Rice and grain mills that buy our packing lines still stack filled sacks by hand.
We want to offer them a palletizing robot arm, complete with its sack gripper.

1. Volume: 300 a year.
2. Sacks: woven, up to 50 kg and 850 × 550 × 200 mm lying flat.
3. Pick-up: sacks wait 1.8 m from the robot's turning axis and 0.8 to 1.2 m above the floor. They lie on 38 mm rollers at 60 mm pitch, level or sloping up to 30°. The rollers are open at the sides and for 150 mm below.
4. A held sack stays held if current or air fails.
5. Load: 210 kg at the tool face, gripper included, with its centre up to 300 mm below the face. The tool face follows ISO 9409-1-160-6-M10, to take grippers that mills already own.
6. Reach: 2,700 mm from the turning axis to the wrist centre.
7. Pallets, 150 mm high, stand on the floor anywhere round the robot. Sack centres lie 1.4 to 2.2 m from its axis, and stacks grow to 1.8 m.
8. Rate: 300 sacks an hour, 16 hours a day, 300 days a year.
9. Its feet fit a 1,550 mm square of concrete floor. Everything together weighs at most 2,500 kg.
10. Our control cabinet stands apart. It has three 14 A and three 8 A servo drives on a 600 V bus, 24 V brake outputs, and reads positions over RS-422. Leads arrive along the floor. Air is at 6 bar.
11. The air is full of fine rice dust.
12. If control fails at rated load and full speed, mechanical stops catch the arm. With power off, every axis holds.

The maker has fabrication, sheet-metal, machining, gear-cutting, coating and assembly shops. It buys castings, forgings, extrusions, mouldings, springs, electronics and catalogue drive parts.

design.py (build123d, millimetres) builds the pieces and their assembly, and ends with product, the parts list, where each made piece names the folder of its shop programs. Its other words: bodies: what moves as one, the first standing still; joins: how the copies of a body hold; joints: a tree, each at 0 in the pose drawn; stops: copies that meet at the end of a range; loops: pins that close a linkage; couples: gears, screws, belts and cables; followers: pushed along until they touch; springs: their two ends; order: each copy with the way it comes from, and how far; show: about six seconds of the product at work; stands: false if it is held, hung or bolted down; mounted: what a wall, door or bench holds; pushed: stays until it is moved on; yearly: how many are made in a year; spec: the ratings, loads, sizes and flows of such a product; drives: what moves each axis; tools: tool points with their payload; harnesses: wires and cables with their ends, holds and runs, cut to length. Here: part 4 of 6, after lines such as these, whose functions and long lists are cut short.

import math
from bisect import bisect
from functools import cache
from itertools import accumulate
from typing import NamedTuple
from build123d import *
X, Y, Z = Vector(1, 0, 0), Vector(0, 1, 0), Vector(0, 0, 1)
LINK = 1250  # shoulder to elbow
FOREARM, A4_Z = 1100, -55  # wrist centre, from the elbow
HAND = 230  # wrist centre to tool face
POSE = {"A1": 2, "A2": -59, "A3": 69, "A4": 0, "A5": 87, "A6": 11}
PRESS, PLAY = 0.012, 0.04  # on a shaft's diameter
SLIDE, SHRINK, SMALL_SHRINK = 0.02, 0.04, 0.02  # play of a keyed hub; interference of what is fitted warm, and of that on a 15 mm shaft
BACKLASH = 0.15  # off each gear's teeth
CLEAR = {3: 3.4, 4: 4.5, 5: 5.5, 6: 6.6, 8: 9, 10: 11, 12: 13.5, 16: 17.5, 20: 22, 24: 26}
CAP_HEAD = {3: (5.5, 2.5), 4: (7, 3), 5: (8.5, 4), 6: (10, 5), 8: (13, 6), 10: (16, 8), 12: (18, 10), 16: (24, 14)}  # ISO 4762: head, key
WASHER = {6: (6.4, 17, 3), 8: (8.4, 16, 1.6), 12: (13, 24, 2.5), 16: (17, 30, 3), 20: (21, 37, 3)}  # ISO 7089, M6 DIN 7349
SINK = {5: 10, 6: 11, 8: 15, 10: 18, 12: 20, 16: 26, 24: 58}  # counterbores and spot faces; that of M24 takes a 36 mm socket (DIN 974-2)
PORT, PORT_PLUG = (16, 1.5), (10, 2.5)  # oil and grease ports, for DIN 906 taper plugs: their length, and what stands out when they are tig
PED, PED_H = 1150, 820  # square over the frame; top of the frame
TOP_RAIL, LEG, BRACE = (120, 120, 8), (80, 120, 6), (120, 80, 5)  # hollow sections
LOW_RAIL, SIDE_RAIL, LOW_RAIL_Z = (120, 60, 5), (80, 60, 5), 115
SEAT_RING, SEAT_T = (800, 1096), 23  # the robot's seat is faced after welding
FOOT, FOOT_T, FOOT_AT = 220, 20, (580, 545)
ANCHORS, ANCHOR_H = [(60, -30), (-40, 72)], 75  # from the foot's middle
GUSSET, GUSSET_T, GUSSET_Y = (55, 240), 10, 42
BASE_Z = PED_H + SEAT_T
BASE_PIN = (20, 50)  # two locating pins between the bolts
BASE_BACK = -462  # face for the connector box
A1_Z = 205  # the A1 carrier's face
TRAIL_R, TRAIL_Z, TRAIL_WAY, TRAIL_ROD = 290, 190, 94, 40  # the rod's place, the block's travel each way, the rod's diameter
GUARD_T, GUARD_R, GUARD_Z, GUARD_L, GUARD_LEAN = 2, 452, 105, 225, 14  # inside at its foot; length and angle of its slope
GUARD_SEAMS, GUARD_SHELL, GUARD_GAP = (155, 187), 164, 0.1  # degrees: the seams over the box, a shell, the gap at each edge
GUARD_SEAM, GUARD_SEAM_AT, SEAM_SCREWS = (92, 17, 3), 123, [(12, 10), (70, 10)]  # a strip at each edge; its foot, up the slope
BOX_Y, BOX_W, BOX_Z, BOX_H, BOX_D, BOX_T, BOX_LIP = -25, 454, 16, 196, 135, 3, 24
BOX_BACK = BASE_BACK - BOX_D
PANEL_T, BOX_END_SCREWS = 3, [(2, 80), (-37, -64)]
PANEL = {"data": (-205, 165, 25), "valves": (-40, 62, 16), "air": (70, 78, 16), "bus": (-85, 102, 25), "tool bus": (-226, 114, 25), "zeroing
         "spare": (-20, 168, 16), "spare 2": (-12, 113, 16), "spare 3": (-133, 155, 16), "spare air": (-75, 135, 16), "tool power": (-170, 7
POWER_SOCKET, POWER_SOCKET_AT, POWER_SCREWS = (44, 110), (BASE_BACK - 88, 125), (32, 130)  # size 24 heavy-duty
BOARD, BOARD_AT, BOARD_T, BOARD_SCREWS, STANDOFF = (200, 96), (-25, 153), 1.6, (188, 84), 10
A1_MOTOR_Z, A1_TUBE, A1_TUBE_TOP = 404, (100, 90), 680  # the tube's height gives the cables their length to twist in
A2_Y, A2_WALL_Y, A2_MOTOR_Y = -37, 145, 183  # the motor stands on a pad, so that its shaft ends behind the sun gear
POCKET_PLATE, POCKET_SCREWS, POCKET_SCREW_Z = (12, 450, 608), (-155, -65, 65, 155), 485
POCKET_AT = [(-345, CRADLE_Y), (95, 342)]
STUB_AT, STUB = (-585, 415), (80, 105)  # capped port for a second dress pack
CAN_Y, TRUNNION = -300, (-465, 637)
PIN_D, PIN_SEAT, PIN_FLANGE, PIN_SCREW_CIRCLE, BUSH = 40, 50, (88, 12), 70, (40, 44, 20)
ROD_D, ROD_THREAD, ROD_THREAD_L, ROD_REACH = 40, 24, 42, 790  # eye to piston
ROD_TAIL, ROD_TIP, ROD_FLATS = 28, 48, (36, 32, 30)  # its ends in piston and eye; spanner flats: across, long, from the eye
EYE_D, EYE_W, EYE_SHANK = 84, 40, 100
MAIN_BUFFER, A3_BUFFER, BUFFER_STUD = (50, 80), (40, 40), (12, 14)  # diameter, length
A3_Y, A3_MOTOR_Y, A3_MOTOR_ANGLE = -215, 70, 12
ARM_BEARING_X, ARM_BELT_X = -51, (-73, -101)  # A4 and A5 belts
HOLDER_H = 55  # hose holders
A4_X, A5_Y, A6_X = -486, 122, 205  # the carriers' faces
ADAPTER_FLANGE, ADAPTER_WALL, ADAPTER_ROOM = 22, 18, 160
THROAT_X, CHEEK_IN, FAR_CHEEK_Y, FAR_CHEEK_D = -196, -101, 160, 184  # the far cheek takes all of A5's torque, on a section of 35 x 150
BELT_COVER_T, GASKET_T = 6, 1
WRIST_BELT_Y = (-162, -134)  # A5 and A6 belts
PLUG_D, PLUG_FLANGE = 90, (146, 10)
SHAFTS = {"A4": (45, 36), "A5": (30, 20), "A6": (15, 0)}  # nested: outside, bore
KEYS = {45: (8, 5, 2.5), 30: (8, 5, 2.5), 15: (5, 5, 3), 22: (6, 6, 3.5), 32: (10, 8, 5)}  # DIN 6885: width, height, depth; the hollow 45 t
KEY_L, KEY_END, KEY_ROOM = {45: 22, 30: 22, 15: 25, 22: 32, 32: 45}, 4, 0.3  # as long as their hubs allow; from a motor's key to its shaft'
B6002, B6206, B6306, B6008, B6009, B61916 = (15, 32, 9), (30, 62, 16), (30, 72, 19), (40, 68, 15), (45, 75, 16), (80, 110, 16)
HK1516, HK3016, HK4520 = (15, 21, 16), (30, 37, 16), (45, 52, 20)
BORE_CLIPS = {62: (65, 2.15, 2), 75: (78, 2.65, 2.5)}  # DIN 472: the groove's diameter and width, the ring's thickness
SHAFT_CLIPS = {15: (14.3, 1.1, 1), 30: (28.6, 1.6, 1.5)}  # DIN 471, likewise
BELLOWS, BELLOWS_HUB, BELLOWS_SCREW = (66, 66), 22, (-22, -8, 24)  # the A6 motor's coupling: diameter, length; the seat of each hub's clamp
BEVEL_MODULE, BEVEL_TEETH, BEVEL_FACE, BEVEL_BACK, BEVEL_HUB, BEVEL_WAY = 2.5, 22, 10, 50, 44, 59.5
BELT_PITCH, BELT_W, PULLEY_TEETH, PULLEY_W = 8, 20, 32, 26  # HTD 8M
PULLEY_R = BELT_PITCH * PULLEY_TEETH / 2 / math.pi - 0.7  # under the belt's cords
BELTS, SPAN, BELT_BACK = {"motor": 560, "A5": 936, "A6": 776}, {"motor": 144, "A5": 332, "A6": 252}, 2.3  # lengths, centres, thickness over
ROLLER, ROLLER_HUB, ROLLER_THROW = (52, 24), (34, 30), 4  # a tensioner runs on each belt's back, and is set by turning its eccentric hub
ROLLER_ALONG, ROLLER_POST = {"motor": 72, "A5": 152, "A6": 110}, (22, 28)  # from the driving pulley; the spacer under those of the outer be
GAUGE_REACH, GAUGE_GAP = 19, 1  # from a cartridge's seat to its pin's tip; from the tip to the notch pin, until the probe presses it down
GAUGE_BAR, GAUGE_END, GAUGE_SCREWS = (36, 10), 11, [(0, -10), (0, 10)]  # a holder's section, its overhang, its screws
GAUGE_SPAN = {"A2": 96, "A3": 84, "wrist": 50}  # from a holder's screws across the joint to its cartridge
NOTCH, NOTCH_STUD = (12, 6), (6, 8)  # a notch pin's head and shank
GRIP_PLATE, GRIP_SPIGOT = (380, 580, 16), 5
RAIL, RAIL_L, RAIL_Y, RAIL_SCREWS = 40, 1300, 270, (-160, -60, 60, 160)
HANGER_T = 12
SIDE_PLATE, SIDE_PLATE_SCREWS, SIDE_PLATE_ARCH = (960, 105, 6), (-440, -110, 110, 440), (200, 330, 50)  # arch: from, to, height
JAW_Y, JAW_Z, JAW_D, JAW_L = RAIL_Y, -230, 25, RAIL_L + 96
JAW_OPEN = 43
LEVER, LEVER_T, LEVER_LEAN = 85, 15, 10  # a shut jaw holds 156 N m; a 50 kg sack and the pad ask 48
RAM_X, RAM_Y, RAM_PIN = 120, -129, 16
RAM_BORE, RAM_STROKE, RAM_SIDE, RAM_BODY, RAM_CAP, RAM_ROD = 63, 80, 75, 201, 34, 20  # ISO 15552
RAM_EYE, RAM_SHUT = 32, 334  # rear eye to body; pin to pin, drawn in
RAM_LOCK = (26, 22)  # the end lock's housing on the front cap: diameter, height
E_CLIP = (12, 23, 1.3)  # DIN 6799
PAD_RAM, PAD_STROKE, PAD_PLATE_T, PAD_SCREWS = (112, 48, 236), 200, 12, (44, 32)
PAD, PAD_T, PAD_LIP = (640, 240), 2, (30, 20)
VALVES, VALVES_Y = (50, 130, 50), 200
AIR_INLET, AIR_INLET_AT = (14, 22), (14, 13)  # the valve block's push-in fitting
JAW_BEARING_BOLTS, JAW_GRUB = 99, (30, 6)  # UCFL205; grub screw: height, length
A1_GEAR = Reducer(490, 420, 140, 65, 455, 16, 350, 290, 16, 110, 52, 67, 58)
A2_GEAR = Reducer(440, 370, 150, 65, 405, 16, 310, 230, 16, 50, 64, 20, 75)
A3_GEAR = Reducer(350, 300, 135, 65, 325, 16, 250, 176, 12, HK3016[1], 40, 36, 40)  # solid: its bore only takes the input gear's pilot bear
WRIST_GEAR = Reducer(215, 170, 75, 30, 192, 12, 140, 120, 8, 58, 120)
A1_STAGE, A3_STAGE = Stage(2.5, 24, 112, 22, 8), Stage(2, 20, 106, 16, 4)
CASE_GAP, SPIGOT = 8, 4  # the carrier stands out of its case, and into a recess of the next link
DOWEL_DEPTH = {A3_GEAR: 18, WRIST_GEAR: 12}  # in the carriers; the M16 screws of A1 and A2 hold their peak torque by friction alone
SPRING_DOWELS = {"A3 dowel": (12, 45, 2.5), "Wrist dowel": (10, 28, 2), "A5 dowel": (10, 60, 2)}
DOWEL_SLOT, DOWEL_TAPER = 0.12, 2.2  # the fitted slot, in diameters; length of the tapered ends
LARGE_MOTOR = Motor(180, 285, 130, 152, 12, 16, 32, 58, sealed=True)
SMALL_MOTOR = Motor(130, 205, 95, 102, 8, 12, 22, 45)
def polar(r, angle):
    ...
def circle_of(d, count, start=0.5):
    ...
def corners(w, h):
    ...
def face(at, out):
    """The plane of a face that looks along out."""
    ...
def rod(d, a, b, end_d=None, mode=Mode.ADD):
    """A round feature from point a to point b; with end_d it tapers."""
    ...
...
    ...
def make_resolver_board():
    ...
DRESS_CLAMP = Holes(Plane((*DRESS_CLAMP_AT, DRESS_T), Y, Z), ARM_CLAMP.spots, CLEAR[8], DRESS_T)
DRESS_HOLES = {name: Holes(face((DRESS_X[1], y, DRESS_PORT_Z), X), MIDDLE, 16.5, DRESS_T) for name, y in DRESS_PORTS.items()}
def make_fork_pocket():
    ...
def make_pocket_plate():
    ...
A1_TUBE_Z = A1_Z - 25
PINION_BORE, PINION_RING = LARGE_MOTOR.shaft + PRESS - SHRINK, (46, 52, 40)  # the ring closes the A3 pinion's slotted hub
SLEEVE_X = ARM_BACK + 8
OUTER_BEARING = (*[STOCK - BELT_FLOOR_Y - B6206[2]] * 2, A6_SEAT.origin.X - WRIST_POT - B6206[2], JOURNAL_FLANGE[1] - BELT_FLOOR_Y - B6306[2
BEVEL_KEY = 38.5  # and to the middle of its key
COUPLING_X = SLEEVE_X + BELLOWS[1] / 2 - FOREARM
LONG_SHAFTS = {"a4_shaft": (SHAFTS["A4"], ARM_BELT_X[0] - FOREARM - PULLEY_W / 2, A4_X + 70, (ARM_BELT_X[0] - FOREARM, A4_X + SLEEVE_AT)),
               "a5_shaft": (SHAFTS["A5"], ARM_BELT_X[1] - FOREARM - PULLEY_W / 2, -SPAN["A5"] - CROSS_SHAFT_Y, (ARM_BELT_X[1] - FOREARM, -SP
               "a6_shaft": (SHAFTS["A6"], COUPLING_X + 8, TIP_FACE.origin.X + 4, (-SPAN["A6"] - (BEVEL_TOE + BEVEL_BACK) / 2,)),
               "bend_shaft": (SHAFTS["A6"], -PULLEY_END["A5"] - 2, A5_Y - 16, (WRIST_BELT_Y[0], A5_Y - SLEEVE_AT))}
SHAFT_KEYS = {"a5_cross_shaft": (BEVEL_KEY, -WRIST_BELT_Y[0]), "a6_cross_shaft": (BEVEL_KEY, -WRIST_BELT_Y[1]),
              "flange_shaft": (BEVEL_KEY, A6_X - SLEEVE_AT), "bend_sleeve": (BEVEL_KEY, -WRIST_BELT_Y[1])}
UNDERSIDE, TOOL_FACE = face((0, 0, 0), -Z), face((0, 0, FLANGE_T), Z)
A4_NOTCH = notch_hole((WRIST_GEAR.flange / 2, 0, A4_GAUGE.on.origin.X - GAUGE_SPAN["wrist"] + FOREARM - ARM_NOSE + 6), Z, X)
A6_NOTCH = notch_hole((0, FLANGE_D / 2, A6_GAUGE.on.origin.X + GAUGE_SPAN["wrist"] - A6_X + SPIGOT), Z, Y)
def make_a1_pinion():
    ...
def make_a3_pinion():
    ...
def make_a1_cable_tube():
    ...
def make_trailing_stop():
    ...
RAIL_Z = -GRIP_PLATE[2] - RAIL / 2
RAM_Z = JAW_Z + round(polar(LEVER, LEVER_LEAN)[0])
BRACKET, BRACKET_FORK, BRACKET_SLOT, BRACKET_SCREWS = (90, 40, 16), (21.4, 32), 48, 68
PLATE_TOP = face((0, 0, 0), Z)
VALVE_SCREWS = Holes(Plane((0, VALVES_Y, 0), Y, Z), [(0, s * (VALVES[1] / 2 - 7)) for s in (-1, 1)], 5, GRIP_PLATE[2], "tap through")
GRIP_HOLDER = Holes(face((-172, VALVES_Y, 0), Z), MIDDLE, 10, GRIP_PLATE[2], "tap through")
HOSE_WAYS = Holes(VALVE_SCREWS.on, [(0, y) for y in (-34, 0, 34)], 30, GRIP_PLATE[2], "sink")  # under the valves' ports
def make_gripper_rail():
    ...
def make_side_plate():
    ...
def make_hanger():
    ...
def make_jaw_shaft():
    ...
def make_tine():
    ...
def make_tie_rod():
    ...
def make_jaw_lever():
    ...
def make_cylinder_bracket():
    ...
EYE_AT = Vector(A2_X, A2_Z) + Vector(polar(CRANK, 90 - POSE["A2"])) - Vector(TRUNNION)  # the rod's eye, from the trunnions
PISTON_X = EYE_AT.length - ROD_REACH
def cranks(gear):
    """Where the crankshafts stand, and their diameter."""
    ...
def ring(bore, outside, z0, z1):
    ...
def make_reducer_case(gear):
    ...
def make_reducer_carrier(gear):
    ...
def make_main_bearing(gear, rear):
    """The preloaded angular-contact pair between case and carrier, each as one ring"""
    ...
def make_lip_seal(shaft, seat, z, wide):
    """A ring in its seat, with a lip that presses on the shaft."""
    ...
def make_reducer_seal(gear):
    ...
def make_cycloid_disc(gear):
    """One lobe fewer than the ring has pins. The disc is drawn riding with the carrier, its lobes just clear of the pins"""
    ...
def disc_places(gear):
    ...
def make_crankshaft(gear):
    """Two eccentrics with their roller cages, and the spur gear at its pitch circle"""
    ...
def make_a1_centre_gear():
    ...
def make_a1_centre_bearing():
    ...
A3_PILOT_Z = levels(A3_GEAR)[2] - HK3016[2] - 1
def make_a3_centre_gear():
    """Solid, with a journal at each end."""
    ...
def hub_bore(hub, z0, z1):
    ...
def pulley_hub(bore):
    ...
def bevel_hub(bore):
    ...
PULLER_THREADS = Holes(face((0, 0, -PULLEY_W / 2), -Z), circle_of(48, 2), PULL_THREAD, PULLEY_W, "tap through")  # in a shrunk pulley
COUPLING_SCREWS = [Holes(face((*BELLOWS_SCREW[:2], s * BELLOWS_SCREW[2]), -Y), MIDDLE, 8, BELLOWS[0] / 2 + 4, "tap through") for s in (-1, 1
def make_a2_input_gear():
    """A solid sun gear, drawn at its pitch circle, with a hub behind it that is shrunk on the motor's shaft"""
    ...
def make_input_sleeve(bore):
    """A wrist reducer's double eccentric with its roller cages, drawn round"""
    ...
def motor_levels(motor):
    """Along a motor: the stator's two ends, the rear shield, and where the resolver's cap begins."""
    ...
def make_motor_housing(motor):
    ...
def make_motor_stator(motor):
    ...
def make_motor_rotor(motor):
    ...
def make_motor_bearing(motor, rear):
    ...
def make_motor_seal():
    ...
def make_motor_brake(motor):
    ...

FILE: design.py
def make_resolver(motor):
    cap = motor_levels(motor)[3]
    return ring(motor.shaft + 4, motor.side * 0.5, cap, cap + 18)


# ---------------------------------------------------------------- bought: drive parts
@cache
def make_bearing_ring(size, outer):
    """A ball bearing's outer ring, or its inner ring with the row of balls."""
    bore, outside, wide = size
    race = (bore + outside) / 4 + (PLAY if outer else 0)
    track = [(race, 0), (race, wide / 4), (race + (outside - bore) / 10, wide / 2), (race, wide * 3 / 4), (race, wide)]
    with BuildPart() as bearing:
        spin(track + [((outside if outer else bore) / 2, z) for z in (wide, 0)])
    return bearing.part


def make_needle_bearing(size):
    """A drawn cup is oversize, and takes its size from its seat."""
    return ring(size[0] + PRESS + PLAY, size[1] + 2 * SHRINK, 0, size[2])


@cache
def make_circlip(bore):
    groove, _, thick = BORE_CLIPS[bore]
    with BuildPart() as clip:
        add(ring(bore - 8, groove, 0, thick))
        block(0, groove, -7, 7, 0, thick, Mode.SUBTRACT)
        machine([Holes(UNDERSIDE, [polar(bore / 2 - 2, a) for a in (-21, 21)], 2.5, thick)])
    return clip.part


@cache
def make_shaft_circlip(d):
    groove, wide, thick = SHAFT_CLIPS[d]
    with BuildPart() as clip:
        add(ring(groove, d + 5, (wide - thick) / 2, (wide + thick) / 2))
        block(0, d, -1.5, 1.5, 0, wide, Mode.SUBTRACT)
    return clip.part


def make_bush(size):
    return ring(size[0], size[1] + PLAY, 0, size[2])


@cache
def make_key(d):
    with BuildPart() as key:
        with BuildSketch(face((0, 0, 0), X)):
            SlotOverall(KEY_L[d], KEYS[d][0] + PRESS)
        extrude(amount=KEYS[d][1])
    return key.part


def key_place(d, z):
    return Pos(d / 2 - KEYS[d][2], 0, z)


@cache
def make_bevel_gear(bore):
    """A mitre gear with the tip of its cone at the origin and its hub toward +z."""
    pitch_r = BEVEL_MODULE * BEVEL_TEETH / 2
    cone, root = pitch_r * math.sqrt(2), 1.2 * BEVEL_MODULE / math.sqrt(2)
    toe = 1 - BEVEL_FACE / cone
    side = flank(BEVEL_MODULE, BEVEL_TEETH * math.sqrt(2), BACKLASH)
    heel = [Vector(0, 0, 2 * pitch_r) + Vector(1, 0, -1).normalized() * u + Y * v for u, v in (polar(r, a) for r, a in [(r, -a) for r, a in side] + side[::-1])]
    with BuildPart() as gear:
        spin([(0, (pitch_r + root) * toe), ((pitch_r - root) * toe, (pitch_r + root) * toe), (pitch_r - root, pitch_r + root), (BEVEL_HUB / 2, 2 * pitch_r - BEVEL_HUB / 2), (BEVEL_HUB / 2, BEVEL_BACK), (0, BEVEL_BACK)])
        with PolarLocations(0, BEVEL_TEETH):
            add(Solid.make_loft([Wire.make_polygon([p * f for p in heel]) for f in (0.998, toe + 0.002)], ruled=True))
        if bevel_hub(bore).shrunk:
            hub_bore(bevel_hub(bore), 0, BEVEL_BACK)
        else:  # the keyway stops short of the thin toe
            disc(bore + PRESS + SLIDE, 0, BEVEL_BACK, Mode.SUBTRACT)
            hub_bore(bevel_hub(bore), BEVEL_KEY - KEY_L[bore] / 2 - 0.5, BEVEL_BACK)
    return gear.part


@cache
def make_pulley(bore):
    """Its teeth are centred on z = 0."""
    with BuildPart() as pulley:
        with BuildSketch():
            Circle(PULLEY_R)
            with PolarLocations(PULLEY_R - 0.8, PULLEY_TEETH):
                Circle(2.6, mode=Mode.SUBTRACT)
        extrude(amount=PULLEY_W / 2 - 2, both=True)
        for z in (-PULLEY_W / 2, PULLEY_W / 2 - 2):
            disc(2 * PULLEY_R + 6, z, z + 2)
        hub_bore(pulley_hub(bore), -PULLEY_W, PULLEY_W)
        if pulley_hub(bore).shrunk:
            machine([PULLER_THREADS])
    return pulley.part


@cache
def make_belt(name):
    """From the driving pulley along x, with its tensioner toward +y. Teeth are drawn on the straight runs only"""
    far, (roller, (dip, rise)) = Vector(SPAN[name], 0), roller_at(name)
    def turns(off):
        r, back = PULLEY_R + off, ROLLER[0] / 2 + BELT_BACK + PLAY / 2 - off
        return [[centre + Vector(polar(radius, a)) for a in angles] for centre, radius, angles in
                ((Vector(), r, (270, 180, 90 - dip)), (roller, back, (270 - dip, 270, 270 + rise)), (far, r, (90 + rise, 0, 270)))]
    def runs(off):
        arcs = turns(off)
        return [(a[-1], b[0]) for a, b in zip(arcs, arcs[1:] + arcs[:1])]
    with BuildPart() as belt:
        with BuildSketch():
            for off, mode in ((BELT_BACK, Mode.ADD), (PLAY / 2, Mode.SUBTRACT)):
                with BuildLine():
                    for arc, run in zip(turns(off), runs(off)):
                        ThreePointArc(*arc)
                        Line(*run)
                make_face(mode=mode)
            for a, b in runs(-1):
                with Locations(Location((a + b) / 2, math.degrees(math.atan2((b - a).Y, (b - a).X)))):
                    with GridLocations(BELT_PITCH, 0, max(1, int((b - a).length / BELT_PITCH) - 5), 1):
                        Rectangle(4.4, 4.4)
        extrude(amount=BELT_W / 2, both=True)
    return belt.part


@cache
def make_tensioner_hub():
    """An eccentric hub with its bearing's inner ring and balls; its screw lies toward +x."""
    (d, long), top = ROLLER_HUB, face((ROLLER_THROW, 0, ROLLER_HUB[1] / 2), Z)
    with BuildPart() as hub:
        disc(d, -long / 2, long / 2)
        disc(d + 8, -6, 6)
        machine([Holes(top, MIDDLE, 10.5, long), Holes(top, MIDDLE, SINK[10], 11, "sink"), Holes(top, [(-14, -5), (-14, 5)], 4, 6)])  # the last for a pin spanner
    return hub.part


@cache
def make_tensioner_roller():
    with BuildPart() as roller:
        add(ring(ROLLER_HUB[0] + 1, ROLLER[0], -ROLLER[1] / 2, ROLLER[1] / 2))
        disc(ROLLER_HUB[0] + 8 + 2 * PLAY, -6 - PLAY, 6 + PLAY, Mode.SUBTRACT)
    return roller.part


def make_coupling():
    """Two slit clamp hubs; the bellows between them lets the A6 shaft grow. Its folds are drawn solid"""
    (d, long), half = BELLOWS, BELLOWS[1] / 2 - BELLOWS_HUB
    with BuildPart() as coupling:
        spin([(d / 2 - 9, half), (d / 2 - 9, -half), *((d / 2 - (1 if k % 2 else 6), half * (k / 5 - 1)) for k in range(11))])
        for s, screw in zip((-1, 1), COUPLING_SCREWS):
            disc(d, s * half, s * long / 2)
            block(-d, 0, -1, 1, s * (half + 3), s * long, Mode.SUBTRACT)
            block(-d, 0, -d, 0, s * (half + 3), s * (half + 4.5), Mode.SUBTRACT)
            rod(CAP_HEAD[screw.d][0] + 1, screw.on.origin, screw.on.offset(d).origin, mode=Mode.SUBTRACT)
            machine([screw, Holes(screw.on, MIDDLE, CLEAR[screw.d], -BELLOWS_SCREW[1])])
        keyed_bore(SMALL_MOTOR.shaft, -long, 0, -PRESS)
        disc(SHAFTS["A6"][0] + PRESS, 0, long, Mode.SUBTRACT)
    return coupling.part


def make_rod_eye():
    with BuildPart() as eye:
        rod(EYE_D, -Y * EYE_W / 2, Y * EYE_W / 2)
        rod(EYE_W - 2, (0, 0, 0), (-EYE_SHANK, 0, 0))
        rod(PIN_D, -Y * EYE_W, Y * EYE_W, mode=Mode.SUBTRACT)
        rod(ROD_THREAD, (-EYE_SHANK, 0, 0), (ROD_TIP + 5 - EYE_SHANK, 0, 0), mode=Mode.SUBTRACT)
        rod(ROD_THREAD + 0.5, (-EYE_SHANK, 0, 0), (9 - EYE_SHANK, 0, 0), mode=Mode.SUBTRACT)  # clears the thread's run-out
    return eye.part


# ---------------------------------------------------------------- bought: fasteners and fittings
@cache
def make_screw(d, length):
    head, key = CAP_HEAD[d]
    with BuildPart() as screw:
        disc(head, 0, d)
        disc(d, -length, 0)
        hexagon(key, d / 2, d, Mode.SUBTRACT)
    return screw.part


@cache
def make_nut(d, flats, high):
    with BuildPart() as nut:
        hexagon(flats, 0, high)
        disc(d, 0, high, Mode.SUBTRACT)
    return nut.part

@cache
def make_stud_part(thread, deep, steps, flats=None, tapped=0):
    """A fitting with a threaded stud below z = 0: round steps (diameter, top) above it, on a hexagon (flats, height)."""
    with BuildPart() as fitting:
        disc(thread, -deep, 0)
        if flats:
            hexagon(flats[0], 0, flats[1])
        if steps:
            spin(stepped(steps, edge=steps[-1][0] / 12))
        if tapped:
            disc(thread, flats[1] - tapped, flats[1], Mode.SUBTRACT)
    return fitting.part


def make_washer(d):
    return ring(*WASHER[d][:2], 0, WASHER[d][2])


@cache
def make_crash_buffer(size):
    """A flanged tube that folds up when it is struck; its wall is drawn smooth"""
    d, long = size
    with BuildPart() as buffer:
        spin(stepped([(d, 8), (d - 6, long - 8), (d, long)], [(0, 8), (d / 2, long)]))
        disc(BUFFER_STUD[0], -BUFFER_STUD[1], 0)
    return buffer.part


@cache
def make_blanking_plug(hole):
    with BuildPart() as plug:
        spin(stepped([(hole + 1, 14)]), UNDERSIDE)
    return plug.part


def make_anchor():
    """What stands above the floor of a bonded M20 anchor"""
    with BuildPart() as anchor:
        spin(stepped([(20, ANCHOR_H)]))
    return anchor.part


@cache
def make_dowel(d, length, fit=PRESS):
    with BuildPart() as dowel:
        spin(stepped([(d + fit, length)]))
    return dowel.part


@cache
def make_spring_dowel(d, length, wall):
    """Drawn as fitted, its slot towards +Y. It closes further where its two holes are not quite in line."""
    r, bore, tip = (d + PRESS) / 2, d / 2 - wall, (d - wall) / 2
    with BuildPart() as dowel:
        spin([(bore, 0), (tip, 0), (r, DOWEL_TAPER), (r, length - DOWEL_TAPER), (tip, length), (bore, length)])
        block(-DOWEL_SLOT * d / 2, DOWEL_SLOT * d / 2, 0, d, 0, length, Mode.SUBTRACT)
    return dowel.part


def make_locating_pin():
    with BuildPart() as pin:
        spin(stepped([(BASE_PIN[0] + SHRINK, SEAT_T), (BASE_PIN[0] - 2 * PLAY, BASE_PIN[1])], edge=2))
    return pin.part


@cache
def make_gauge_cartridge():
    with BuildPart() as gauge:
        add(make_stud_part(10, 10, ((12, 8), (16, 22)), (14, 6)))
        spin([(0, -GAUGE_REACH), (0.3, -GAUGE_REACH), (2, 3 - GAUGE_REACH), (2, 0), (0, 0)])
    return gauge.part


@cache
def make_notch_pin(high):
    with BuildPart() as pin:
        spin(stepped([(NOTCH_STUD[0] + 2 * PRESS, NOTCH_STUD[1]), (NOTCH[0], NOTCH_STUD[1] + high)], edge=0.5), Plane.XY.offset(-NOTCH_STUD[1]))
        extrude(outline([(0, high - 2), (3, high + 1), (-3, high + 1)], Plane.YZ), NOTCH[0], both=True, mode=Mode.SUBTRACT)
    return pin.part


@cache
def make_headless_screw(d, length):
    with BuildPart() as plug:
        disc(d, -length, 0)
        hexagon(d / 2, -length / 2, 0, Mode.SUBTRACT)
    return plug.part


@cache
def make_oil_plug():
    """It tapers 1 in 16, and is tight where it is as thick as its port."""
    long, proud = PORT_PLUG
    with BuildPart() as plug:
        spin([(0, proud - long), *(((PORT[0] + z / 16) / 2, z) for z in (proud - long, proud)), (0, proud)])
        hexagon(PORT[0] / 2, proud - long / 2, proud, Mode.SUBTRACT)
    return plug.part


def make_port_cap():
    with BuildPart() as cap:
        spin([(0, 0), (STUB[0] / 2, 0), (STUB[0] / 2, STUB[1], 34), (0, STUB[1])])
        disc(20, -20, 0)
    return cap.part


@cache
def make_conduit_clamp(bore, high, screws):
    with BuildPart() as clamp:
        block(-25, 25, -screws / 2 - 12, screws / 2 + 12, 0, 12)
        block(-22, 22, -bore * 3 / 8, bore * 3 / 8, 0, high)
        rod(bore + 24, (-25, 0, high), (25, 0, high))
        rod(bore, (-25, 0, high), (25, 0, high), mode=Mode.SUBTRACT)
        machine([Holes(face((0, 0, 12), Z), [(0, -screws / 2), (0, screws / 2)], CLEAR[8], 12)])
    return clamp.part


@cache
def make_hose_holder():
    with BuildPart() as holder:
        disc(10, -12, HOLDER_H - 10)
        hexagon(17, 0, 8)
        rod(BUNDLES["tool"] + 14, (-10, 0, HOLDER_H), (10, 0, HOLDER_H))
        rod(BUNDLES["tool"], (-10, 0, HOLDER_H), (10, 0, HOLDER_H), mode=Mode.SUBTRACT)
    return holder.part


def make_cable_grip(bundle, seat):
    """A split bush that its seat squeezes round a bundle; its collar lies on z = 0."""
    with BuildPart() as grip:
        spin(stepped([(seat + 2, 16), (seat + 8, 20)], [(bundle, 20)]), Plane.XY.offset(-16))
    return grip.part


def make_panel_socket(thread, capped):
    return make_stud_part(thread, 14, ((thread - 2, 10), (thread + 6, 30)) if capped else ((thread - 2, 18),), (thread + 6, 4))


def make_zeroing_socket():
    """A square flange, and a flat cap."""
    thread = PANEL["zeroing"][2]
    with BuildPart() as socket:
        add(make_stud_part(thread, 14, ((thread - 2, 6), (thread + 2, 12))))
        extrude(outline([(x, y, 3) for x, y in corners(thread + 7, thread + 7)]), 4)
    return socket.part


def make_round_plug(thread):
    with BuildPart() as plug:
        spin(stepped([(thread + 4, 22), (thread, 48), (thread * 0.6, 62)], [(thread - 2, 12), (0, 62)]))
    return plug.part


def make_power_socket():
    wide, long = POWER_SOCKET
    with BuildPart() as socket:
        extrude(outline([(x, y, 5) for x, y in corners(wide, POWER_SCREWS[1] + 12)]), 5)
        block(-wide / 2, wide / 2, -long / 2 - 4, long / 2 + 4, 5, 28)
        block(4.5 - wide / 2, wide / 2 - 4.5, -long / 2, long / 2, -12, 40)
        for x, y in corners(wide + 3, long - 30):  # locking levers
            block(x - 1.5, x + 1.5, y - 9, y + 9, 8, 50)
            rod(7, (x - 2, y, 41), (x + 2, y, 41), mode=Mode.SUBTRACT)
        machine([Holes(face((0, 0, 5), Z), POWER_HOLES.spots, CLEAR[4], 5)])
    return socket.part


HOOD_OUTLET = Plane((58, -45, 92), z_dir=(4, -3, 0))


def make_power_plug():
    wide, long = POWER_SOCKET
    with BuildPart() as hood:
        stack([(28, -wide / 2, wide / 2, -long / 2 - 4, long / 2 + 4), (70, -wide / 2, wide / 2, -long / 2 - 4, long / 2 + 4), (120, -wide / 2, wide / 2, -long / 2 - 4, 0)], 6)
        for y in (15 - long / 2, long / 2 - 15):
            rod(7, (-wide / 2 - 5, y, 41), (wide / 2 + 5, y, 41))
        rod(38, HOOD_OUTLET.origin, HOOD_OUTLET.offset(-62).origin)
        block(4.5 - wide / 2, wide / 2 - 4.5, -long / 2, long / 2, 28, 40, Mode.SUBTRACT)
    return hood.part


# ---------------------------------------------------------------- bought: the gripper's units
@cache
def make_jaw_cylinder():
    """Its rear eye is at the origin, its axis along y."""
    with BuildPart() as cylinder:
        for y0, y1, side in ((0, RAM_CAP, RAM_SIDE), (RAM_CAP, RAM_BODY - RAM_CAP, RAM_SIDE - 4), (RAM_BODY - RAM_CAP, RAM_BODY, RAM_SIDE)):
            extrude(outline([(x, y, 6) for x, y in corners(side, side)], Plane.XZ.offset(-RAM_EYE - y0)), y1 - y0, dir=Y)
        rod(45, Y * (RAM_EYE + RAM_BODY), Y * (RAM_EYE + RAM_BODY + 28))
        lock_y = RAM_EYE + RAM_BODY - RAM_CAP / 2
        rod(RAM_LOCK[0], (RAM_SIDE / 2 - 5, lock_y, 0), (RAM_SIDE / 2 + RAM_LOCK[1], lock_y, 0))
        extrude(outline([(-RAM_PIN, -RAM_PIN, 15), (RAM_EYE, -RAM_PIN), (RAM_EYE, RAM_PIN), (-RAM_PIN, RAM_PIN, 15)], Plane.YZ), BRACKET_FORK[0] / 2 - 0.2, both=True)
        rod(RAM_PIN, -X * 20, X * 20, mode=Mode.SUBTRACT)
        rod(RAM_BORE, Y * (RAM_EYE + RAM_CAP), Y * (RAM_EYE + RAM_BODY - RAM_CAP), mode=Mode.SUBTRACT)
        rod(RAM_ROD + 0.1, Y * RAM_BODY / 2, Y * RAM_SHUT, mode=Mode.SUBTRACT)
    return cylinder.part


@cache
def make_jaw_cylinder_rod():
    """Piston, rod and clevis, drawn in."""
    with BuildPart() as ram:
        rod(RAM_BORE - 0.1, Y * (RAM_EYE + RAM_CAP), Y * (RAM_EYE + RAM_BODY - RAM_CAP - RAM_STROKE))
        rod(RAM_ROD, Y * RAM_BODY / 2, Y * (RAM_SHUT - 3 * RAM_PIN))
        block(-BRACKET_FORK[1] / 2, BRACKET_FORK[1] / 2, RAM_SHUT - 4 * RAM_PIN, RAM_SHUT + 19, -RAM_PIN, RAM_PIN)  # ISO 8140
        block(-LEVER_T / 2 - 0.5, LEVER_T / 2 + 0.5, RAM_SHUT - 2 * RAM_PIN, RAM_SHUT + 19, -RAM_PIN, RAM_PIN, Mode.SUBTRACT)
        rod(RAM_PIN, (-30, RAM_SHUT, 0), (30, RAM_SHUT, 0), mode=Mode.SUBTRACT)
    return ram.part


@cache
def make_clevis_pin():
    with BuildPart() as pin:
        half = BRACKET_FORK[1] / 2
        disc(RAM_PIN + 6, -half - 3, -half)
        disc(RAM_PIN - 0.06, -half, half + 0.2)
        disc(E_CLIP[0], half, half + 2)
        disc(RAM_PIN - 0.06, half + E_CLIP[2] + 0.25, half + 5)
    return pin.part


@cache
def make_e_clip():
    with BuildPart() as clip:
        add(ring(*E_CLIP[:2], 0, E_CLIP[2]))
        block(0, E_CLIP[1], -5.2, 5.2, 0, E_CLIP[2], Mode.SUBTRACT)
    return clip.part


def make_pad_cylinder():
    with BuildPart() as cylinder:
        extrude(outline([(x, y, 4) for x, y in corners(*PAD_RAM[:2])]), -PAD_RAM[2])
        disc(32, -PAD_STROKE - 26, -14, Mode.SUBTRACT)
        machine([Holes(PLATE_TOP, corners(*PAD_SCREWS), 6, 14), Holes(face((0, 0, -PAD_RAM[2]), -Z), [(-39, 0), (39, 0)], 16.06, PAD_RAM[2] - 2),
                 Holes(face((0, 0, -PAD_RAM[2]), -Z), MIDDLE, 12.1, 20)])
    return cylinder.part


def make_pad_cylinder_slide():
    with BuildPart() as slide:
        top = -PAD_RAM[2] - 2
        block(-PAD_RAM[0] / 2, PAD_RAM[0] / 2, -22, 22, top - PAD_PLATE_T, top)
        for x in (-39, 39):
            rod(16, (x, 0, top), (x, 0, -4))
        disc(12, top, -20)
        disc(31.9, -26, -14)
        machine([Holes(face((0, 0, top), Z), corners(*PAD_SCREWS), 6, PAD_PLATE_T)])
    return slide.part


def make_valve_block():
    long, wide, high = VALVES
    with BuildPart() as valves:
        block(-long / 2, long / 2, -wide / 2, wide / 2, 0, 22)
        for _, y in HOSE_WAYS.spots:
            block(3 - long / 2, long / 2 - 3, y - 13, y + 13, 22, high)
        rod(AIR_INLET[0], *((AIR_INLET_AT[0], wide / 2 + out, AIR_INLET_AT[1]) for out in (0, AIR_INLET[1])))
        machine([Holes(face((0, 0, 22), Z), VALVE_SCREWS.spots, CLEAR[5], 22)])
    return valves.part


@cache
def make_jaw_bearing_housing():
    with BuildPart() as housing:
        extrude(outline([(96, 0, 15), (0, 37, 34), (-96, 0, 15), (0, -37, 34)]), 12)
        for x in (-JAW_BEARING_BOLTS / 2, JAW_BEARING_BOLTS / 2):
            rod(31, (x, 0, 0), (x, 0, 13))
        disc(64, 0, 27)
        spin([(0, 0), (18, 0), (18, 8), (24, 8), (24, 23), (18, 23), (18, 27), (0, 27)], mode=Mode.SUBTRACT)
        machine([Holes(face((0, 0, 13), Z), [(-JAW_BEARING_BOLTS / 2, 0), (JAW_BEARING_BOLTS / 2, 0)], CLEAR[12], 13)])
    return housing.part


@cache
def make_jaw_bearing_insert():
    with BuildPart() as insert:
        spin(stepped([(35.6, 6.05), (47.94, 20.95), (35.6, 34)], [(JAW_D, 34)], 0.3), Plane.XY.offset(2))
        rod(6, (0, 0, JAW_GRUB[0]), (20, 0, JAW_GRUB[0]), mode=Mode.SUBTRACT)
    return insert.part


# ---------------------------------------------------------------- where things stand
def at(point, out):
    return face(point, Vector(out)).location


def point(frame, *xyz):
    return [round(v, 3) for v in (frame * Pos(*xyz)).position]


def way(frame, *xyz):
    return [round(v, 6) for v in (frame * Pos(*xyz)).position - frame.position]


ORIGIN = (0, 0, 0)
BASE = Pos(0, 0, BASE_Z) * Rot(0, 0, 90)
COLUMN = BASE * Rot(0, 0, POSE["A1"])
LINK_ARM = COLUMN * Pos(shoulder(0)) * Rot(0, POSE["A2"], 0)
ARM = LINK_ARM * Pos(LINK, 0, 0) * Rot(0, POSE["A3"], 0)
WRIST_ROOT = ARM * Pos(FOREARM, 0, A4_Z)
WRIST = WRIST_ROOT * Rot(POSE["A4"], 0, 0)
SWING = WRIST * Rot(0, POSE["A5"], 0)
FLANGE = SWING * Rot(POSE["A6"], 0, 0)
GRIPPER = FLANGE * at((HAND, 0, 0), -X)
CAN = COLUMN * Pos(TRUNNION[0], CAN_Y, TRUNNION[1]) * Rot(0, -math.degrees(math.atan2(EYE_AT.Y, EYE_AT.X)), 0)
PISTON = CAN * at((PISTON_X, 0, 0), X)

QUARTERS = [(1, 1), (-1, 1), (-1, -1), (1, -1)]
FEET = [Plane((sx * FOOT_AT[0], sy * FOOT_AT[1], FOOT_T * (sx != sy)), X * sx, Z * sx * sy).location for sx, sy in QUARTERS]
ANCHOR_PLACES = [Pos(sx * (FOOT_AT[0] + x), sy * (FOOT_AT[1] + y), 0) for sx, sy in QUARTERS for x, y in ANCHORS]
BOX_ENDS = [BASE * Plane((BASE_BACK - BOX_D / 2, y, BOX_Z + BOX_H / 2), -X, Y).location for y in (BOX_Y + BOX_W / 2, BOX_Y - BOX_W / 2 - BOX_T)]
SHELLS = [BASE * Rot(0, 0, start) for start in SHELL_STARTS]
SEAMS = [BASE * Rot(0, 0, a) * GUARD_FOOT.location * Pos(GUARD_SEAM_AT, GUARD_T) for a in (*SHELL_STARTS, GUARD_SEAMS[0])]
SEAM_STRIPS = [p for first, last in zip(SEAMS, SEAMS[1:] + SEAMS[:1]) for p in (first, last * Pos(0, 0, -GUARD_SEAM[2]))]
SEAM_HEADS = [p * Pos(x, y, GUARD_SEAM[2]) for p in SEAMS for x, y in SEAM_SCREWS]
SEAM_NUTS = [p * at((0, 0, -2 * GUARD_SEAM[2]), -Z) for p in SEAM_HEADS]
POWER = BOX_ENDS[0] * POWER_FACE.location
SOCKETS = {name: BASE * at((BOX_BACK - GASKET_T - PANEL_T, y, z), -X) for name, (y, z, _) in PANEL.items()}
PANEL_PLACE = BASE * Plane(PANEL_SCREWS.on.origin, -Y, -X).location
EARTH = BOX_ENDS[0] * EARTH_HOLE.on.location
BOARD_PLACE = BASE * BOARD_POSTS.on.offset(STANDOFF).location
POCKETS = [COLUMN * Pos(x, y, POCKET_SCREW_Z) * Rot(0, 0, 180 * (y > 0)) * at(ORIGIN, -Y) for x, y in POCKET_AT]
CLAMPS = [COLUMN * DECK_CLAMP.on.location, *(LINK_ARM * holes.on.location for holes in LINK_CLAMPS)]
DRESS = ARM * ARM_PAD.on.location
ARM_CLAMPS = [DRESS * DRESS_CLAMP.on.location, ARM * ARM_CLAMP.on.location]
TOOL_PORTS = {name: DRESS * holes.on.location for name, holes in DRESS_HOLES.items()}
BONDS = [EARTH * at((0, 0, -BOX_T), -Z), LINK_ARM * LINK_EARTH.on.location, BASE * PANEL_EARTH.on.location]
GRIPS = [BASE * BOX_SCREWS.on.offset(BOX_T).location, COLUMN * Pos(0, 0, A1_TUBE_TOP)]
HOLDERS = [ARM * ARM_HOLDER.on.location, WRIST * WRIST_HOLDER.on.location, SWING * SWING_HOLDER.on.location * Rot(0, 0, 115), GRIPPER * GRIP_HOLDER.on.location]

# Each reducer's place twice: as its case stands, and as its carrier stands
CASES = [COLUMN * Pos(0, 0, A1_Z), COLUMN * at(shoulder(A2_Y), Y), ARM * at((0, A3_Y, 0), Y),
         WRIST * at((A4_X, 0, 0), X), SWING * at((0, A5_Y, 0), -Y), SWING * at((A6_X, 0, 0), -X)]
CARRIERS = [BASE * Pos(0, 0, A1_Z), LINK_ARM * at((0, A2_Y, 0), Y), LINK_ARM * at((LINK, A3_Y, 0), Y),
            WRIST_ROOT * at((A4_X, 0, 0), X), WRIST * at((0, A5_Y, 0), -Y), FLANGE * at((A6_X, 0, 0), -X)]
GEARS = [A1_GEAR, A2_GEAR, A3_GEAR, WRIST_GEAR, WRIST_GEAR, WRIST_GEAR]
MAIN_SEATS = [COLUMN * A1_MOTOR.location, COLUMN * A2_MOTOR.location, ARM * A3_MOTOR.location]
MAIN_MOTORS = [seat * Rot(0, 0, turn) for seat, turn in zip(MAIN_SEATS, (-90, 90, 90))]
MAIN_ROTORS = [seat * Rot(0, 0, turn) for seat, turn in zip(MAIN_SEATS, (180 / A1_STAGE.pinion, 0, 180 / A3_STAGE.pinion - A3_MOTOR_ANGLE))]
SMALL_MOTORS = [ARM * on.location * Rot(0, 0, 90) for on in WRIST_MOTORS]
SMALL_ROTORS = [ARM * on.location * Rot(0, 0, turn) for on, turn in zip(WRIST_MOTORS, (0, 0, -POSE["A4"]))]

# The wrist's shafts: z along each, keys toward x
NESTED, BEND = WRIST * at(ORIGIN, X), WRIST * at(ORIGIN, Y)
CROSS = [WRIST * at((-SPAN[name], 0, 0), -Y) for name in ("A5", "A6")]
SLEEVE, OUTPUT = SWING * at(ORIGIN, -Y), SWING * at(ORIGIN, X)
DRIVERS = [WRIST * at((-SPAN[name], 0, 0), -X) for name in ("A5", "A6")]
SHORT_SHAFTS = dict(zip(SHAFT_KEYS, (*CROSS, OUTPUT, SLEEVE)))
*BEARINGS, JOURNAL_BEARING = [DRIVERS[0] * Pos(0, 0, BEVEL_BACK), *(shaft * Pos(0, 0, z) for shaft, far in zip(SHORT_SHAFTS.values(), OUTER_BEARING) for z in (BEVEL_BACK, far))]
MOTOR_PULLEYS = [ARM * at((x, 0, on.origin.Z), X) for x, on in zip(ARM_BELT_X, WRIST_MOTORS)]
DRIVE_SLEEVES = [ARM * at((SLEEVE_X, 0, on.origin.Z), X) for on in WRIST_MOTORS[:2]]
BELT_PLACES = [MOTOR_PULLEYS[0] * Rot(180, 0, 0), MOTOR_PULLEYS[1] * Rot(0, 0, 180), CROSS[0] * Pos(0, 0, -WRIST_BELT_Y[0]), CROSS[1] * Pos(0, 0, -WRIST_BELT_Y[1]) * Rot(180, 0, 0)]
ROLLER_FEET = [*(ARM * p * Rot(0, 0, turn) for p, turn in zip(ARM_ROLLERS.places(), (0, 180))), *(WRIST * p for p in WRIST_ROLLERS.places())]
TENSIONERS = [foot * Pos(-ROLLER_THROW, 0, ROLLER_HUB[1] / 2 + post * ROLLER_POST[1]) for foot, post in zip(ROLLER_FEET, (0, 1, 1, 0))]
TRAIL = BASE * Pos(TRAIL_R, 0, TRAIL_Z)

BEVELS = [DRIVERS[0], *SHORT_SHAFTS.values()]
PULLEYS = [p * Pos(0, 0, z) for p, z in ((NESTED, ARM_BELT_X[1] - FOREARM), (CROSS[0], -WRIST_BELT_Y[0]), (CROSS[1], -WRIST_BELT_Y[1]), (SLEEVE, -WRIST_BELT_Y[1]))]
A4_PULLEY, BEND_PULLEY, COUPLING = NESTED * Pos(0, 0, ARM_BELT_X[0] - FOREARM), BEND * Pos(0, 0, WRIST_BELT_Y[0]), NESTED * Pos(0, 0, COUPLING_X)
# Every hub with a set screw: its copy, its place, its sizes
HUBS = [*((f"Bevel gear-{k}", p, bevel_hub(B6206[0])) for k, p in enumerate(BEVELS, 1)),
        *((f"Pulley-{k}", p, pulley_hub(B6206[0])) for k, p in enumerate(PULLEYS, 1)), ("A4 pulley-1", A4_PULLEY, pulley_hub(SHAFTS["A4"][0])),
        *((f"A{k} motor pulley-1", p, pulley_hub(SHAFTS["A4"][0])) for k, p in zip((4, 5), MOTOR_PULLEYS))]

ADAPTER, TOOL_FLANGE = ARM * NOSE.on.offset(-6).location, FLANGE * at((A6_X - SPIGOT, 0, 0), X)
GAUGE_HOLDERS = {axis: frame * holes.on.location for axis, frame, holes in ((2, COLUMN, A2_GAUGE), (3, ARM, A3_GAUGE), (4, WRIST, A4_GAUGE), (6, SWING, A6_GAUGE))}
GAUGES = {1: COLUMN * A1_GAUGE.on.location, 5: WRIST * A5_GAUGE.on.location,
          **{axis: p * Pos(GAUGE_SPAN.get(f"A{axis}", GAUGE_SPAN["wrist"]), 0, GAUGE_BAR[1]) for axis, p in GAUGE_HOLDERS.items()}}
RIM_NOTCHES = [*(LINK_ARM * holes.on.location for holes in LINK_NOTCHES), ADAPTER * A4_NOTCH.on.location, TOOL_FLANGE * A6_NOTCH.on.location]
NOTCH_HEIGHTS = [round((gauge.on.origin - notch.on.origin).length) - GAUGE_REACH - GAUGE_GAP for gauge, notch in ((A1_GAUGE, A1_NOTCH), (A5_GAUGE, A5_NOTCH))]

HALVES = [GRIPPER, GRIPPER * Rot(0, 0, 180)]
RAIL_FEET = [half * at((x, -RAIL_Y, RAIL_Z - RAIL / 2), -Z) for half in HALVES for x in RAIL_SCREWS]
RAIL_SIDES = [half * at((x, -RAIL_Y - RAIL / 2, RAIL_Z), -Y) for half in HALVES for x in SIDE_PLATE_SCREWS]
JAWS = [half * Pos(0, JAW_Y, JAW_Z) * Rot(JAW_OPEN, 0, 0) for half in HALVES]
HANGERS = [half * Plane.YZ.offset(RAIL_L / 2).location for half in HALVES]
JAW_BEARINGS = [hanger * Pos(s * JAW_Y, JAW_Z, HANGER_T) * Rot(0, 0, 90) for hanger in HANGERS for s in (1, -1)]
GRUBS = [p * at((0, (JAW_D - PLAY) / 2 + JAW_GRUB[1], JAW_GRUB[0]), Y) for p in JAW_BEARINGS]
RAM_LINE = Vector(JAW_Y - RAM_Y, JAW_Z - RAM_Z) + Vector(polar(LEVER, 90 + JAW_OPEN - LEVER_LEAN))
RAM_OUT = RAM_LINE.length - RAM_SHUT
RAMS = [half * Pos(RAM_X, RAM_Y, RAM_Z) * Rot(math.degrees(math.atan2(RAM_LINE.Y, RAM_LINE.X)), 0, 0) for half in HALVES]
RAM_PINS = [ram * at((0, y, 0), X) for y in (0, RAM_LINE.length) for ram in RAMS]
PAD_TOP = GRIPPER * Pos(0, 0, -GRIP_PLATE[2])
PAD_PLACE = PAD_TOP * Pos(0, 0, -PAD_RAM[2] - 2 - PAD_PLATE_T - PAD_T)


def on_holes(frame, patterns, lift=0):
    """A place over every hole of one pattern or of several."""
    return [frame * place for holes in ([patterns] if isinstance(patterns, Holes) else patterns) for place in holes.places(lift)]


def case_screws(*axes):
    return [p for k in axes for p in on_holes(CASES[k - 1], Holes(UNDERSIDE, circle_of(GEARS[k - 1].case_circle, GEARS[k - 1].case_screws), 0, 0), -CASE_GAP - GEARS[k - 1].screw - 1)]

def hub_screws(axis, grip):
    return on_holes(CARRIERS[axis - 1], Holes(UNDERSIDE, hub_spots(GEARS[axis - 1]), 0, 0), grip)


def dowels(axis):
    """Each dowel's slot is turned into the line of the load."""
    gear = GEARS[axis - 1]
    holes = hub_dowels(gear, UNDERSIDE, 0)
    return [p * Rot(0, 0, math.degrees(math.atan2(y, x))) for p, (x, y) in zip(on_holes(CARRIERS[axis - 1], holes, -DOWEL_DEPTH[gear]), holes.spots)]


def braces(along, leg):
    up, across = polar(1, brace_lean(leg))
    middle = Z * (PED_H - TOP_RAIL[1] - BRACE_RISE / 2)
    return [Plane(middle + u * (PED / 2 - leg) / 2 + Z.cross(along) * side * (PED - BRACE[1]) / 2, u * up + Z * across, Z * up - u * across).location
            for side in (-1, 1) for u in (along, -along)]


def both_ends(frame, start, end, size):
    return [frame * Pos(0, 0, z) for z in (start + 1, end - 1 - size[2])]


def ends_of(shaft):
    return LONG_SHAFTS[shaft][1:3]


def keys_of(frame, shaft):
    (d, _), _, _, keys = LONG_SHAFTS[shaft]
    return [frame * key_place(d, z) for z in keys]


if __name__ == "__main__":
    leg, top_rail, low_rail, side_rail, front_brace, side_brace = make_leg(), make_top_rail(), make_low_rail(), make_side_rail(), make_front_brace(), make_side_brace()
    foot_plate, gusset, anchor, fork_pocket, pocket_plate, side_plate = make_foot_plate(), make_gusset(), make_anchor(), make_fork_pocket(), make_pocket_plate(), make_side_plate()
    rail, hanger, jaw_shaft, tine, tie_rod, lever, bracket = make_gripper_rail(), make_hanger(), make_jaw_shaft(), make_tine(), make_tie_rod(), make_jaw_lever(), make_cylinder_bracket()
    assembly = Compound(children=[
        *[p * foot_plate for p in FEET],  # Foot plate
        *[Pos(sx * (PED - LEG[0]) / 2, sy * (PED - LEG[1]) / 2, FOOT_T + LEG_L / 2) * leg for sx, sy in QUARTERS],  # Leg
        *[Plane((sx * PED / 2, sy * (PED - LEG[1]) / 2 + y + sx * GUSSET_T / 2, FOOT_T), X * sx, -Y * sx).location * gusset for sx, sy in QUARTERS for y in (-GUSSET_Y, GUSSET_Y)],  # Gusset
        *[Plane((0, s * (PED - LOW_RAIL[0]) / 2, LOW_RAIL_Z), Y, X).location * low_rail for s in (-1, 1)],  # Low rail
        *[Plane((s * (PED - SIDE_RAIL[0]) / 2, 0, LOW_RAIL_Z), X, Y).location * side_rail for s in (1, -1)],  # Side rail
        *[p * front_brace for p in braces(X, LEG[0])],  # Front brace
        *[p * side_brace for p in braces(Y, LEG[1])],  # Side brace
        *[Rot(0, 0, turn) * at(((PED - TOP_RAIL[0]) / 2, 0, PED_H - TOP_RAIL[1] / 2), Y) * top_rail for turn in (0, 90, 180, 270)],  # Top rail
        Pos(0, 0, PED_H) * make_top_plate(),  # Top plate-1
        *[p * anchor for p in ANCHOR_PLACES],  # Anchor
        *[p * Pos(0, 0, FOOT_T) * make_washer(20) for p in ANCHOR_PLACES],  # Anchor washer
        *[p * Pos(0, 0, FOOT_T + 3) * make_nut(20, 30, 18) for p in ANCHOR_PLACES],  # Anchor nut

        BASE * make_base(),  # Base-1
        *[p * make_stud_part(24, 65, (), (36, 15)) for p in on_holes(BASE, BASE_BOLTS, -4)],  # Base bolt
        *[Pos(x, y, PED_H) * make_locating_pin() for x, y in TOP_PLATE_PINS.spots],  # Locating pin
        TRAIL * make_trailing_stop(),  # Trailing stop-1
        *[p * make_crash_buffer(MAIN_BUFFER) for p in on_holes(BASE, A1_STOPS)],  # A1 buffer
        TRAIL * at((0, -TRAIL_ROD_L / 2, 0), Y) * make_dowel(TRAIL_ROD, TRAIL_ROD_L, -PLAY),  # Stop rod-1
        TRAIL * at(((TRAIL_ROD - PLAY) / 2 + 12, HORN_SCREW.on.origin.Y, 0), X) * make_headless_screw(8, 12),  # Stop rod screw-1
        *[p * make_base_guard() for p in SHELLS],  # Base guard
        BASE * Rot(0, 0, GUARD_SEAMS[0]) * make_rear_guard(),  # Rear guard-1
        *[p * make_guard_seam() for p in SEAM_STRIPS],  # Guard seam
        *[p * make_screw(5, 12) for p in SEAM_HEADS],  # Seam screw
        *[p * make_nut(5, 8, 4.7) for p in SEAM_NUTS],  # Seam nut
        *[p * make_screw(6, 12) for p in on_holes(BASE, GUARD_SCREWS, GUARD_T)],  # Guard screw
        CARRIERS[0] * make_lip_seal(A1_TUBE[0], A1_TUBE[0] + 20.4, -12, 12),  # A1 tube seal-1
        BASE * make_connector_box(),  # Connector box-1
        BOX_ENDS[0] * make_socket_end(),  # Socket end-1
        BOX_ENDS[1] * make_box_end(),  # Box end-1
        *[p * make_screw(5, 8) for p in on_holes(BOX_ENDS[1], BOX_END_THREADS)],  # Box end screw
        *[p * make_screw(8, 16) for p in on_holes(BASE, BOX_SCREWS, BOX_T)],  # Box screw
        GRIPS[0] * make_cable_grip(BUNDLES["base"], BOX_BUSH),  # Box cable grip-1
        *[p * make_stud_part(3, 5, (), (5.5, STANDOFF), 7) for p in on_holes(BASE, BOARD_POSTS)],  # Standoff
        BOARD_PLACE * make_resolver_board(),  # Resolver board-1
        *[p * make_screw(3, 6) for p in on_holes(BASE, BOARD_POSTS, STANDOFF + BOARD_T)],  # Board screw
        *[p * make_nut(5, 9, 4) for p in on_holes(BASE, PANEL_SCREWS, -BOX_T - 4)],  # Weld nut
        PANEL_PLACE * make_panel_gasket(),  # Panel gasket-1
        PANEL_PLACE * Pos(0, 0, GASKET_T) * make_connector_panel(),  # Connector panel-1
        *[p * make_screw(5, 12) for p in on_holes(BASE, PANEL_SCREWS, GASKET_T + PANEL_T)],  # Panel screw
        *[p * ring(*EARTH_WASHER[:2], 0, EARTH_WASHER[2]) for p in BONDS],  # Earth washer
        *[p * Pos(0, 0, EARTH_WASHER[2]) * make_screw(6, 12) for p in BONDS],  # Earth screw
        *[p * make_nut(6, 10, 5.2) for p in (EARTH, BONDS[2] * at((0, 0, -PANEL_T), -Z))],  # Earth nut
        POWER * make_power_socket(),  # Motor socket-1
        *[p * make_screw(4, 12) for p in on_holes(BOX_ENDS[0], POWER_HOLES, 5)],  # Socket screw
        *[p * make_nut(4, 7, 3.2) for p in on_holes(BOX_ENDS[0], POWER_HOLES, -BOX_T - 3.2)],  # Motor socket nut
        POWER * make_power_plug(),  # Motor plug-1
        SOCKETS["data"] * make_panel_socket(25, False),  # Data socket-1
        SOCKETS["data"] * Pos(0, 0, 6) * make_round_plug(25),  # Data plug-1
        SOCKETS["valves"] * make_panel_socket(16, False),  # Valve socket-1
        SOCKETS["valves"] * Pos(0, 0, 6) * make_round_plug(16),  # Valve plug-1
        SOCKETS["air"] * make_panel_socket(16, False),  # Air bulkhead-1
        *[SOCKETS[name] * make_panel_socket(25, True) for name in ("bus", "tool bus")],  # Service socket
        SOCKETS["zeroing"] * make_zeroing_socket(),  # Zeroing socket-1
        *[SOCKETS[name] * make_panel_socket(16, True) for name in ("spare", "spare 2", "spare 3")],  # Spare socket
        SOCKETS["spare air"] * make_panel_socket(16, False),  # Spare air bulkhead-1
        SOCKETS["tool power"] * make_panel_socket(40, True),  # Tool power socket-1
        *[SOCKETS[name] * Pos(0, 0, -PANEL_T - 4) * make_nut(16, 20, 4) for name in PANEL if PANEL[name][2] == 16],  # Small socket nut
        *[SOCKETS[name] * Pos(0, 0, -PANEL_T - 4) * make_nut(25, 30, 4) for name in PANEL if PANEL[name][2] == 25],  # Socket nut
        SOCKETS["tool power"] * Pos(0, 0, -PANEL_T - 4) * make_nut(40, 46, 4),  # Large socket nut-1

        CASES[0] * make_reducer_case(A1_GEAR),  # A1 reducer case-1
        CASES[0] * make_reducer_seal(A1_GEAR),  # A1 reducer seal-1
        *[CASES[0] * make_main_bearing(A1_GEAR, rear) for rear in (0, 1)],  # A1 main bearing
        CARRIERS[0] * make_reducer_carrier(A1_GEAR),  # A1 reducer carrier-1
        *[CARRIERS[0] * p * make_cycloid_disc(A1_GEAR) for p in disc_places(A1_GEAR)],  # A1 cycloid disc
        *[CARRIERS[0] * Pos(spot) * make_crankshaft(A1_GEAR) for spot in cranks(A1_GEAR)[0]],  # A1 crankshaft
        CASES[1] * make_reducer_case(A2_GEAR),  # A2 reducer case-1
        CASES[1] * make_reducer_seal(A2_GEAR),  # A2 reducer seal-1
        *[CASES[1] * make_main_bearing(A2_GEAR, rear) for rear in (0, 1)],  # A2 main bearing
        CARRIERS[1] * make_reducer_carrier(A2_GEAR),  # A2 reducer carrier-1
        *[CARRIERS[1] * p * make_cycloid_disc(A2_GEAR) for p in disc_places(A2_GEAR)],  # A2 cycloid disc
        *[CARRIERS[1] * Pos(spot) * make_crankshaft(A2_GEAR) for spot in cranks(A2_GEAR)[0]],  # A2 crankshaft
        CASES[2] * make_reducer_case(A3_GEAR),  # A3 reducer case-1
        CASES[2] * make_reducer_seal(A3_GEAR),  # A3 reducer seal-1
        *[CASES[2] * make_main_bearing(A3_GEAR, rear) for rear in (0, 1)],  # A3 main bearing
        CARRIERS[2] * make_reducer_carrier(A3_GEAR),  # A3 reducer carrier-1
        *[CARRIERS[2] * p * make_cycloid_disc(A3_GEAR) for p in disc_places(A3_GEAR)],  # A3 cycloid disc
        *[CARRIERS[2] * Pos(spot) * make_crankshaft(A3_GEAR) for spot in cranks(A3_GEAR)[0]],  # A3 crankshaft
        CASES[0] * make_a1_centre_gear(),  # A1 centre gear-1
        CASES[0] * make_a1_centre_bearing(),  # A1 centre bearing-1
        CASES[1] * make_a2_input_gear(),  # A2 input gear-1
        CASES[2] * Rot(0, 0, -A3_MOTOR_ANGLE) * make_a3_centre_gear(),  # A3 centre gear-1
        CARRIERS[2] * Pos(0, 0, A3_PILOT_Z) * make_needle_bearing(HK3016),  # A3 centre bearing-1
        ARM * at((0, A3_FLOOR - 0.5, 0), Y) * make_bearing_ring(B6206, True),  # Input bearing outer-1
        ARM * at((0, A3_FLOOR - 0.5, 0), Y) * make_bearing_ring(B6206, False),  # Input bearing inner-1
        *[p * make_reducer_case(WRIST_GEAR) for p in CASES[3:]],  # Wrist reducer case
        *[p * make_reducer_seal(WRIST_GEAR) for p in CASES[3:]],  # Wrist reducer seal
        *[p * make_main_bearing(WRIST_GEAR, rear) for p in CASES[3:] for rear in (0, 1)],  # Wrist main bearing
        *[p * make_reducer_carrier(WRIST_GEAR) for p in CARRIERS[3:]],  # Wrist reducer carrier
        *[p * q * make_cycloid_disc(WRIST_GEAR) for p in CARRIERS[3:] for q in disc_places(WRIST_GEAR)],  # Wrist cycloid disc
        CASES[3] * make_input_sleeve(SHAFTS["A4"][0]),  # A4 eccentric-1
        CARRIERS[4] * make_input_sleeve(SHAFTS["A6"][0]),  # A5 eccentric-1
        CASES[5] * make_input_sleeve(B6206[0]),  # A6 eccentric-1
        *[p * make_screw(16, 65) for p in case_screws(1, 2)],  # Main case screw
        *[p * make_screw(16, 55) for p in hub_screws(1, 35) + hub_screws(2, 35 + WASHER[16][2])],  # Main hub screw
        *[p * make_washer(16) for p in hub_screws(2, 35)],  # A2 hub washer
        *[p * make_screw(12, 65) for p in case_screws(3)],  # A3 case screw
        *[p * make_screw(12, 50) for p in hub_screws(3, 30 + WASHER[12][2])],  # A3 hub screw
        *[p * make_washer(12) for p in hub_screws(3, 30)],  # A3 hub washer
        *[p * make_screw(8, 30) for p in case_screws(4, 5, 6)],  # Wrist case screw
        *[p * make_screw(8, 35) for p in hub_screws(4, ADAPTER_WALL + WASHER[8][2])],  # A4 hub screw
        *[p * make_screw(8, 65) for p in hub_screws(5, FAR_CHEEK_Y - A5_Y + PLUG_FLANGE[1] + WASHER[8][2])],  # A5 hub screw
        *[p * make_washer(8) for p in hub_screws(4, ADAPTER_WALL) + hub_screws(5, FAR_CHEEK_Y - A5_Y + PLUG_FLANGE[1])],  # Wrist hub washer
        *[p * make_spring_dowel(*SPRING_DOWELS["A3 dowel"]) for p in dowels(3)],  # A3 dowel
        *[p * make_spring_dowel(*SPRING_DOWELS["Wrist dowel"]) for p in dowels(4) + dowels(6)],  # Wrist dowel
        *[p * make_spring_dowel(*SPRING_DOWELS["A5 dowel"]) for p in dowels(5)],  # A5 dowel
        *[p * make_screw(8, 25) for p in hub_screws(6, HAND - A6_X - 12)],  # A6 hub screw

        *[p * make_motor_housing(LARGE_MOTOR) for p in MAIN_MOTORS],  # Main motor
        *[p * make_motor_stator(LARGE_MOTOR) for p in MAIN_MOTORS],  # Main motor stator
        *[p * make_motor_rotor(LARGE_MOTOR) for p in MAIN_ROTORS],  # Main motor rotor
        *[p * make_motor_bearing(LARGE_MOTOR, rear) for p in MAIN_MOTORS for rear in (0, 1)],  # Main motor bearing
        *[p * make_motor_brake(LARGE_MOTOR) for p in MAIN_MOTORS],  # Main motor brake
        *[p * make_resolver(LARGE_MOTOR) for p in MAIN_MOTORS],  # Main motor resolver
        *[p * make_motor_seal() for p in MAIN_MOTORS],  # Main motor seal
        *[p * make_motor_housing(SMALL_MOTOR) for p in SMALL_MOTORS],  # Wrist motor
        *[p * make_motor_stator(SMALL_MOTOR) for p in SMALL_MOTORS],  # Wrist motor stator
        *[p * make_motor_rotor(SMALL_MOTOR) for p in SMALL_ROTORS],  # Wrist motor rotor
        *[p * make_motor_bearing(SMALL_MOTOR, rear) for p in SMALL_MOTORS for rear in (0, 1)],  # Wrist motor bearing
        *[p * make_motor_brake(SMALL_MOTOR) for p in SMALL_MOTORS],  # Wrist motor brake
        *[p * make_resolver(SMALL_MOTOR) for p in SMALL_MOTORS],  # Wrist motor resolver
        *[p * Pos(x, y, LARGE_MOTOR.flange) * make_screw(12, 35) for p in MAIN_MOTORS for x, y in corners(LARGE_MOTOR.screws, LARGE_MOTOR.screws)],  # Main motor screw
        *[p * Pos(x, y, SMALL_MOTOR.flange) * make_screw(8, 25) for p in SMALL_MOTORS for x, y in corners(SMALL_MOTOR.screws, SMALL_MOTOR.screws)],  # Wrist motor screw
        MAIN_ROTORS[0] * Pos(0, 0, -LARGE_MOTOR.shaft_l) * make_a1_pinion(),  # A1 pinion-1
        MAIN_ROTORS[2] * at((0, 0, -8), -Z) * make_a3_pinion(),  # A3 pinion-1
        MAIN_ROTORS[2] * at((0, 0, -9), -Z) * ring(*PINION_RING[:2], 0, PINION_RING[2]),  # Pinion ring-1
        ARM * PINION_SEAT.on.offset(-HK4520[2]).location * make_needle_bearing(HK4520),  # Pinion bearing-1

        COLUMN * make_column(),  # Column-1
        COLUMN * Pos(0, 0, A1_TUBE_Z) * make_a1_cable_tube(),  # A1 cable tube-1
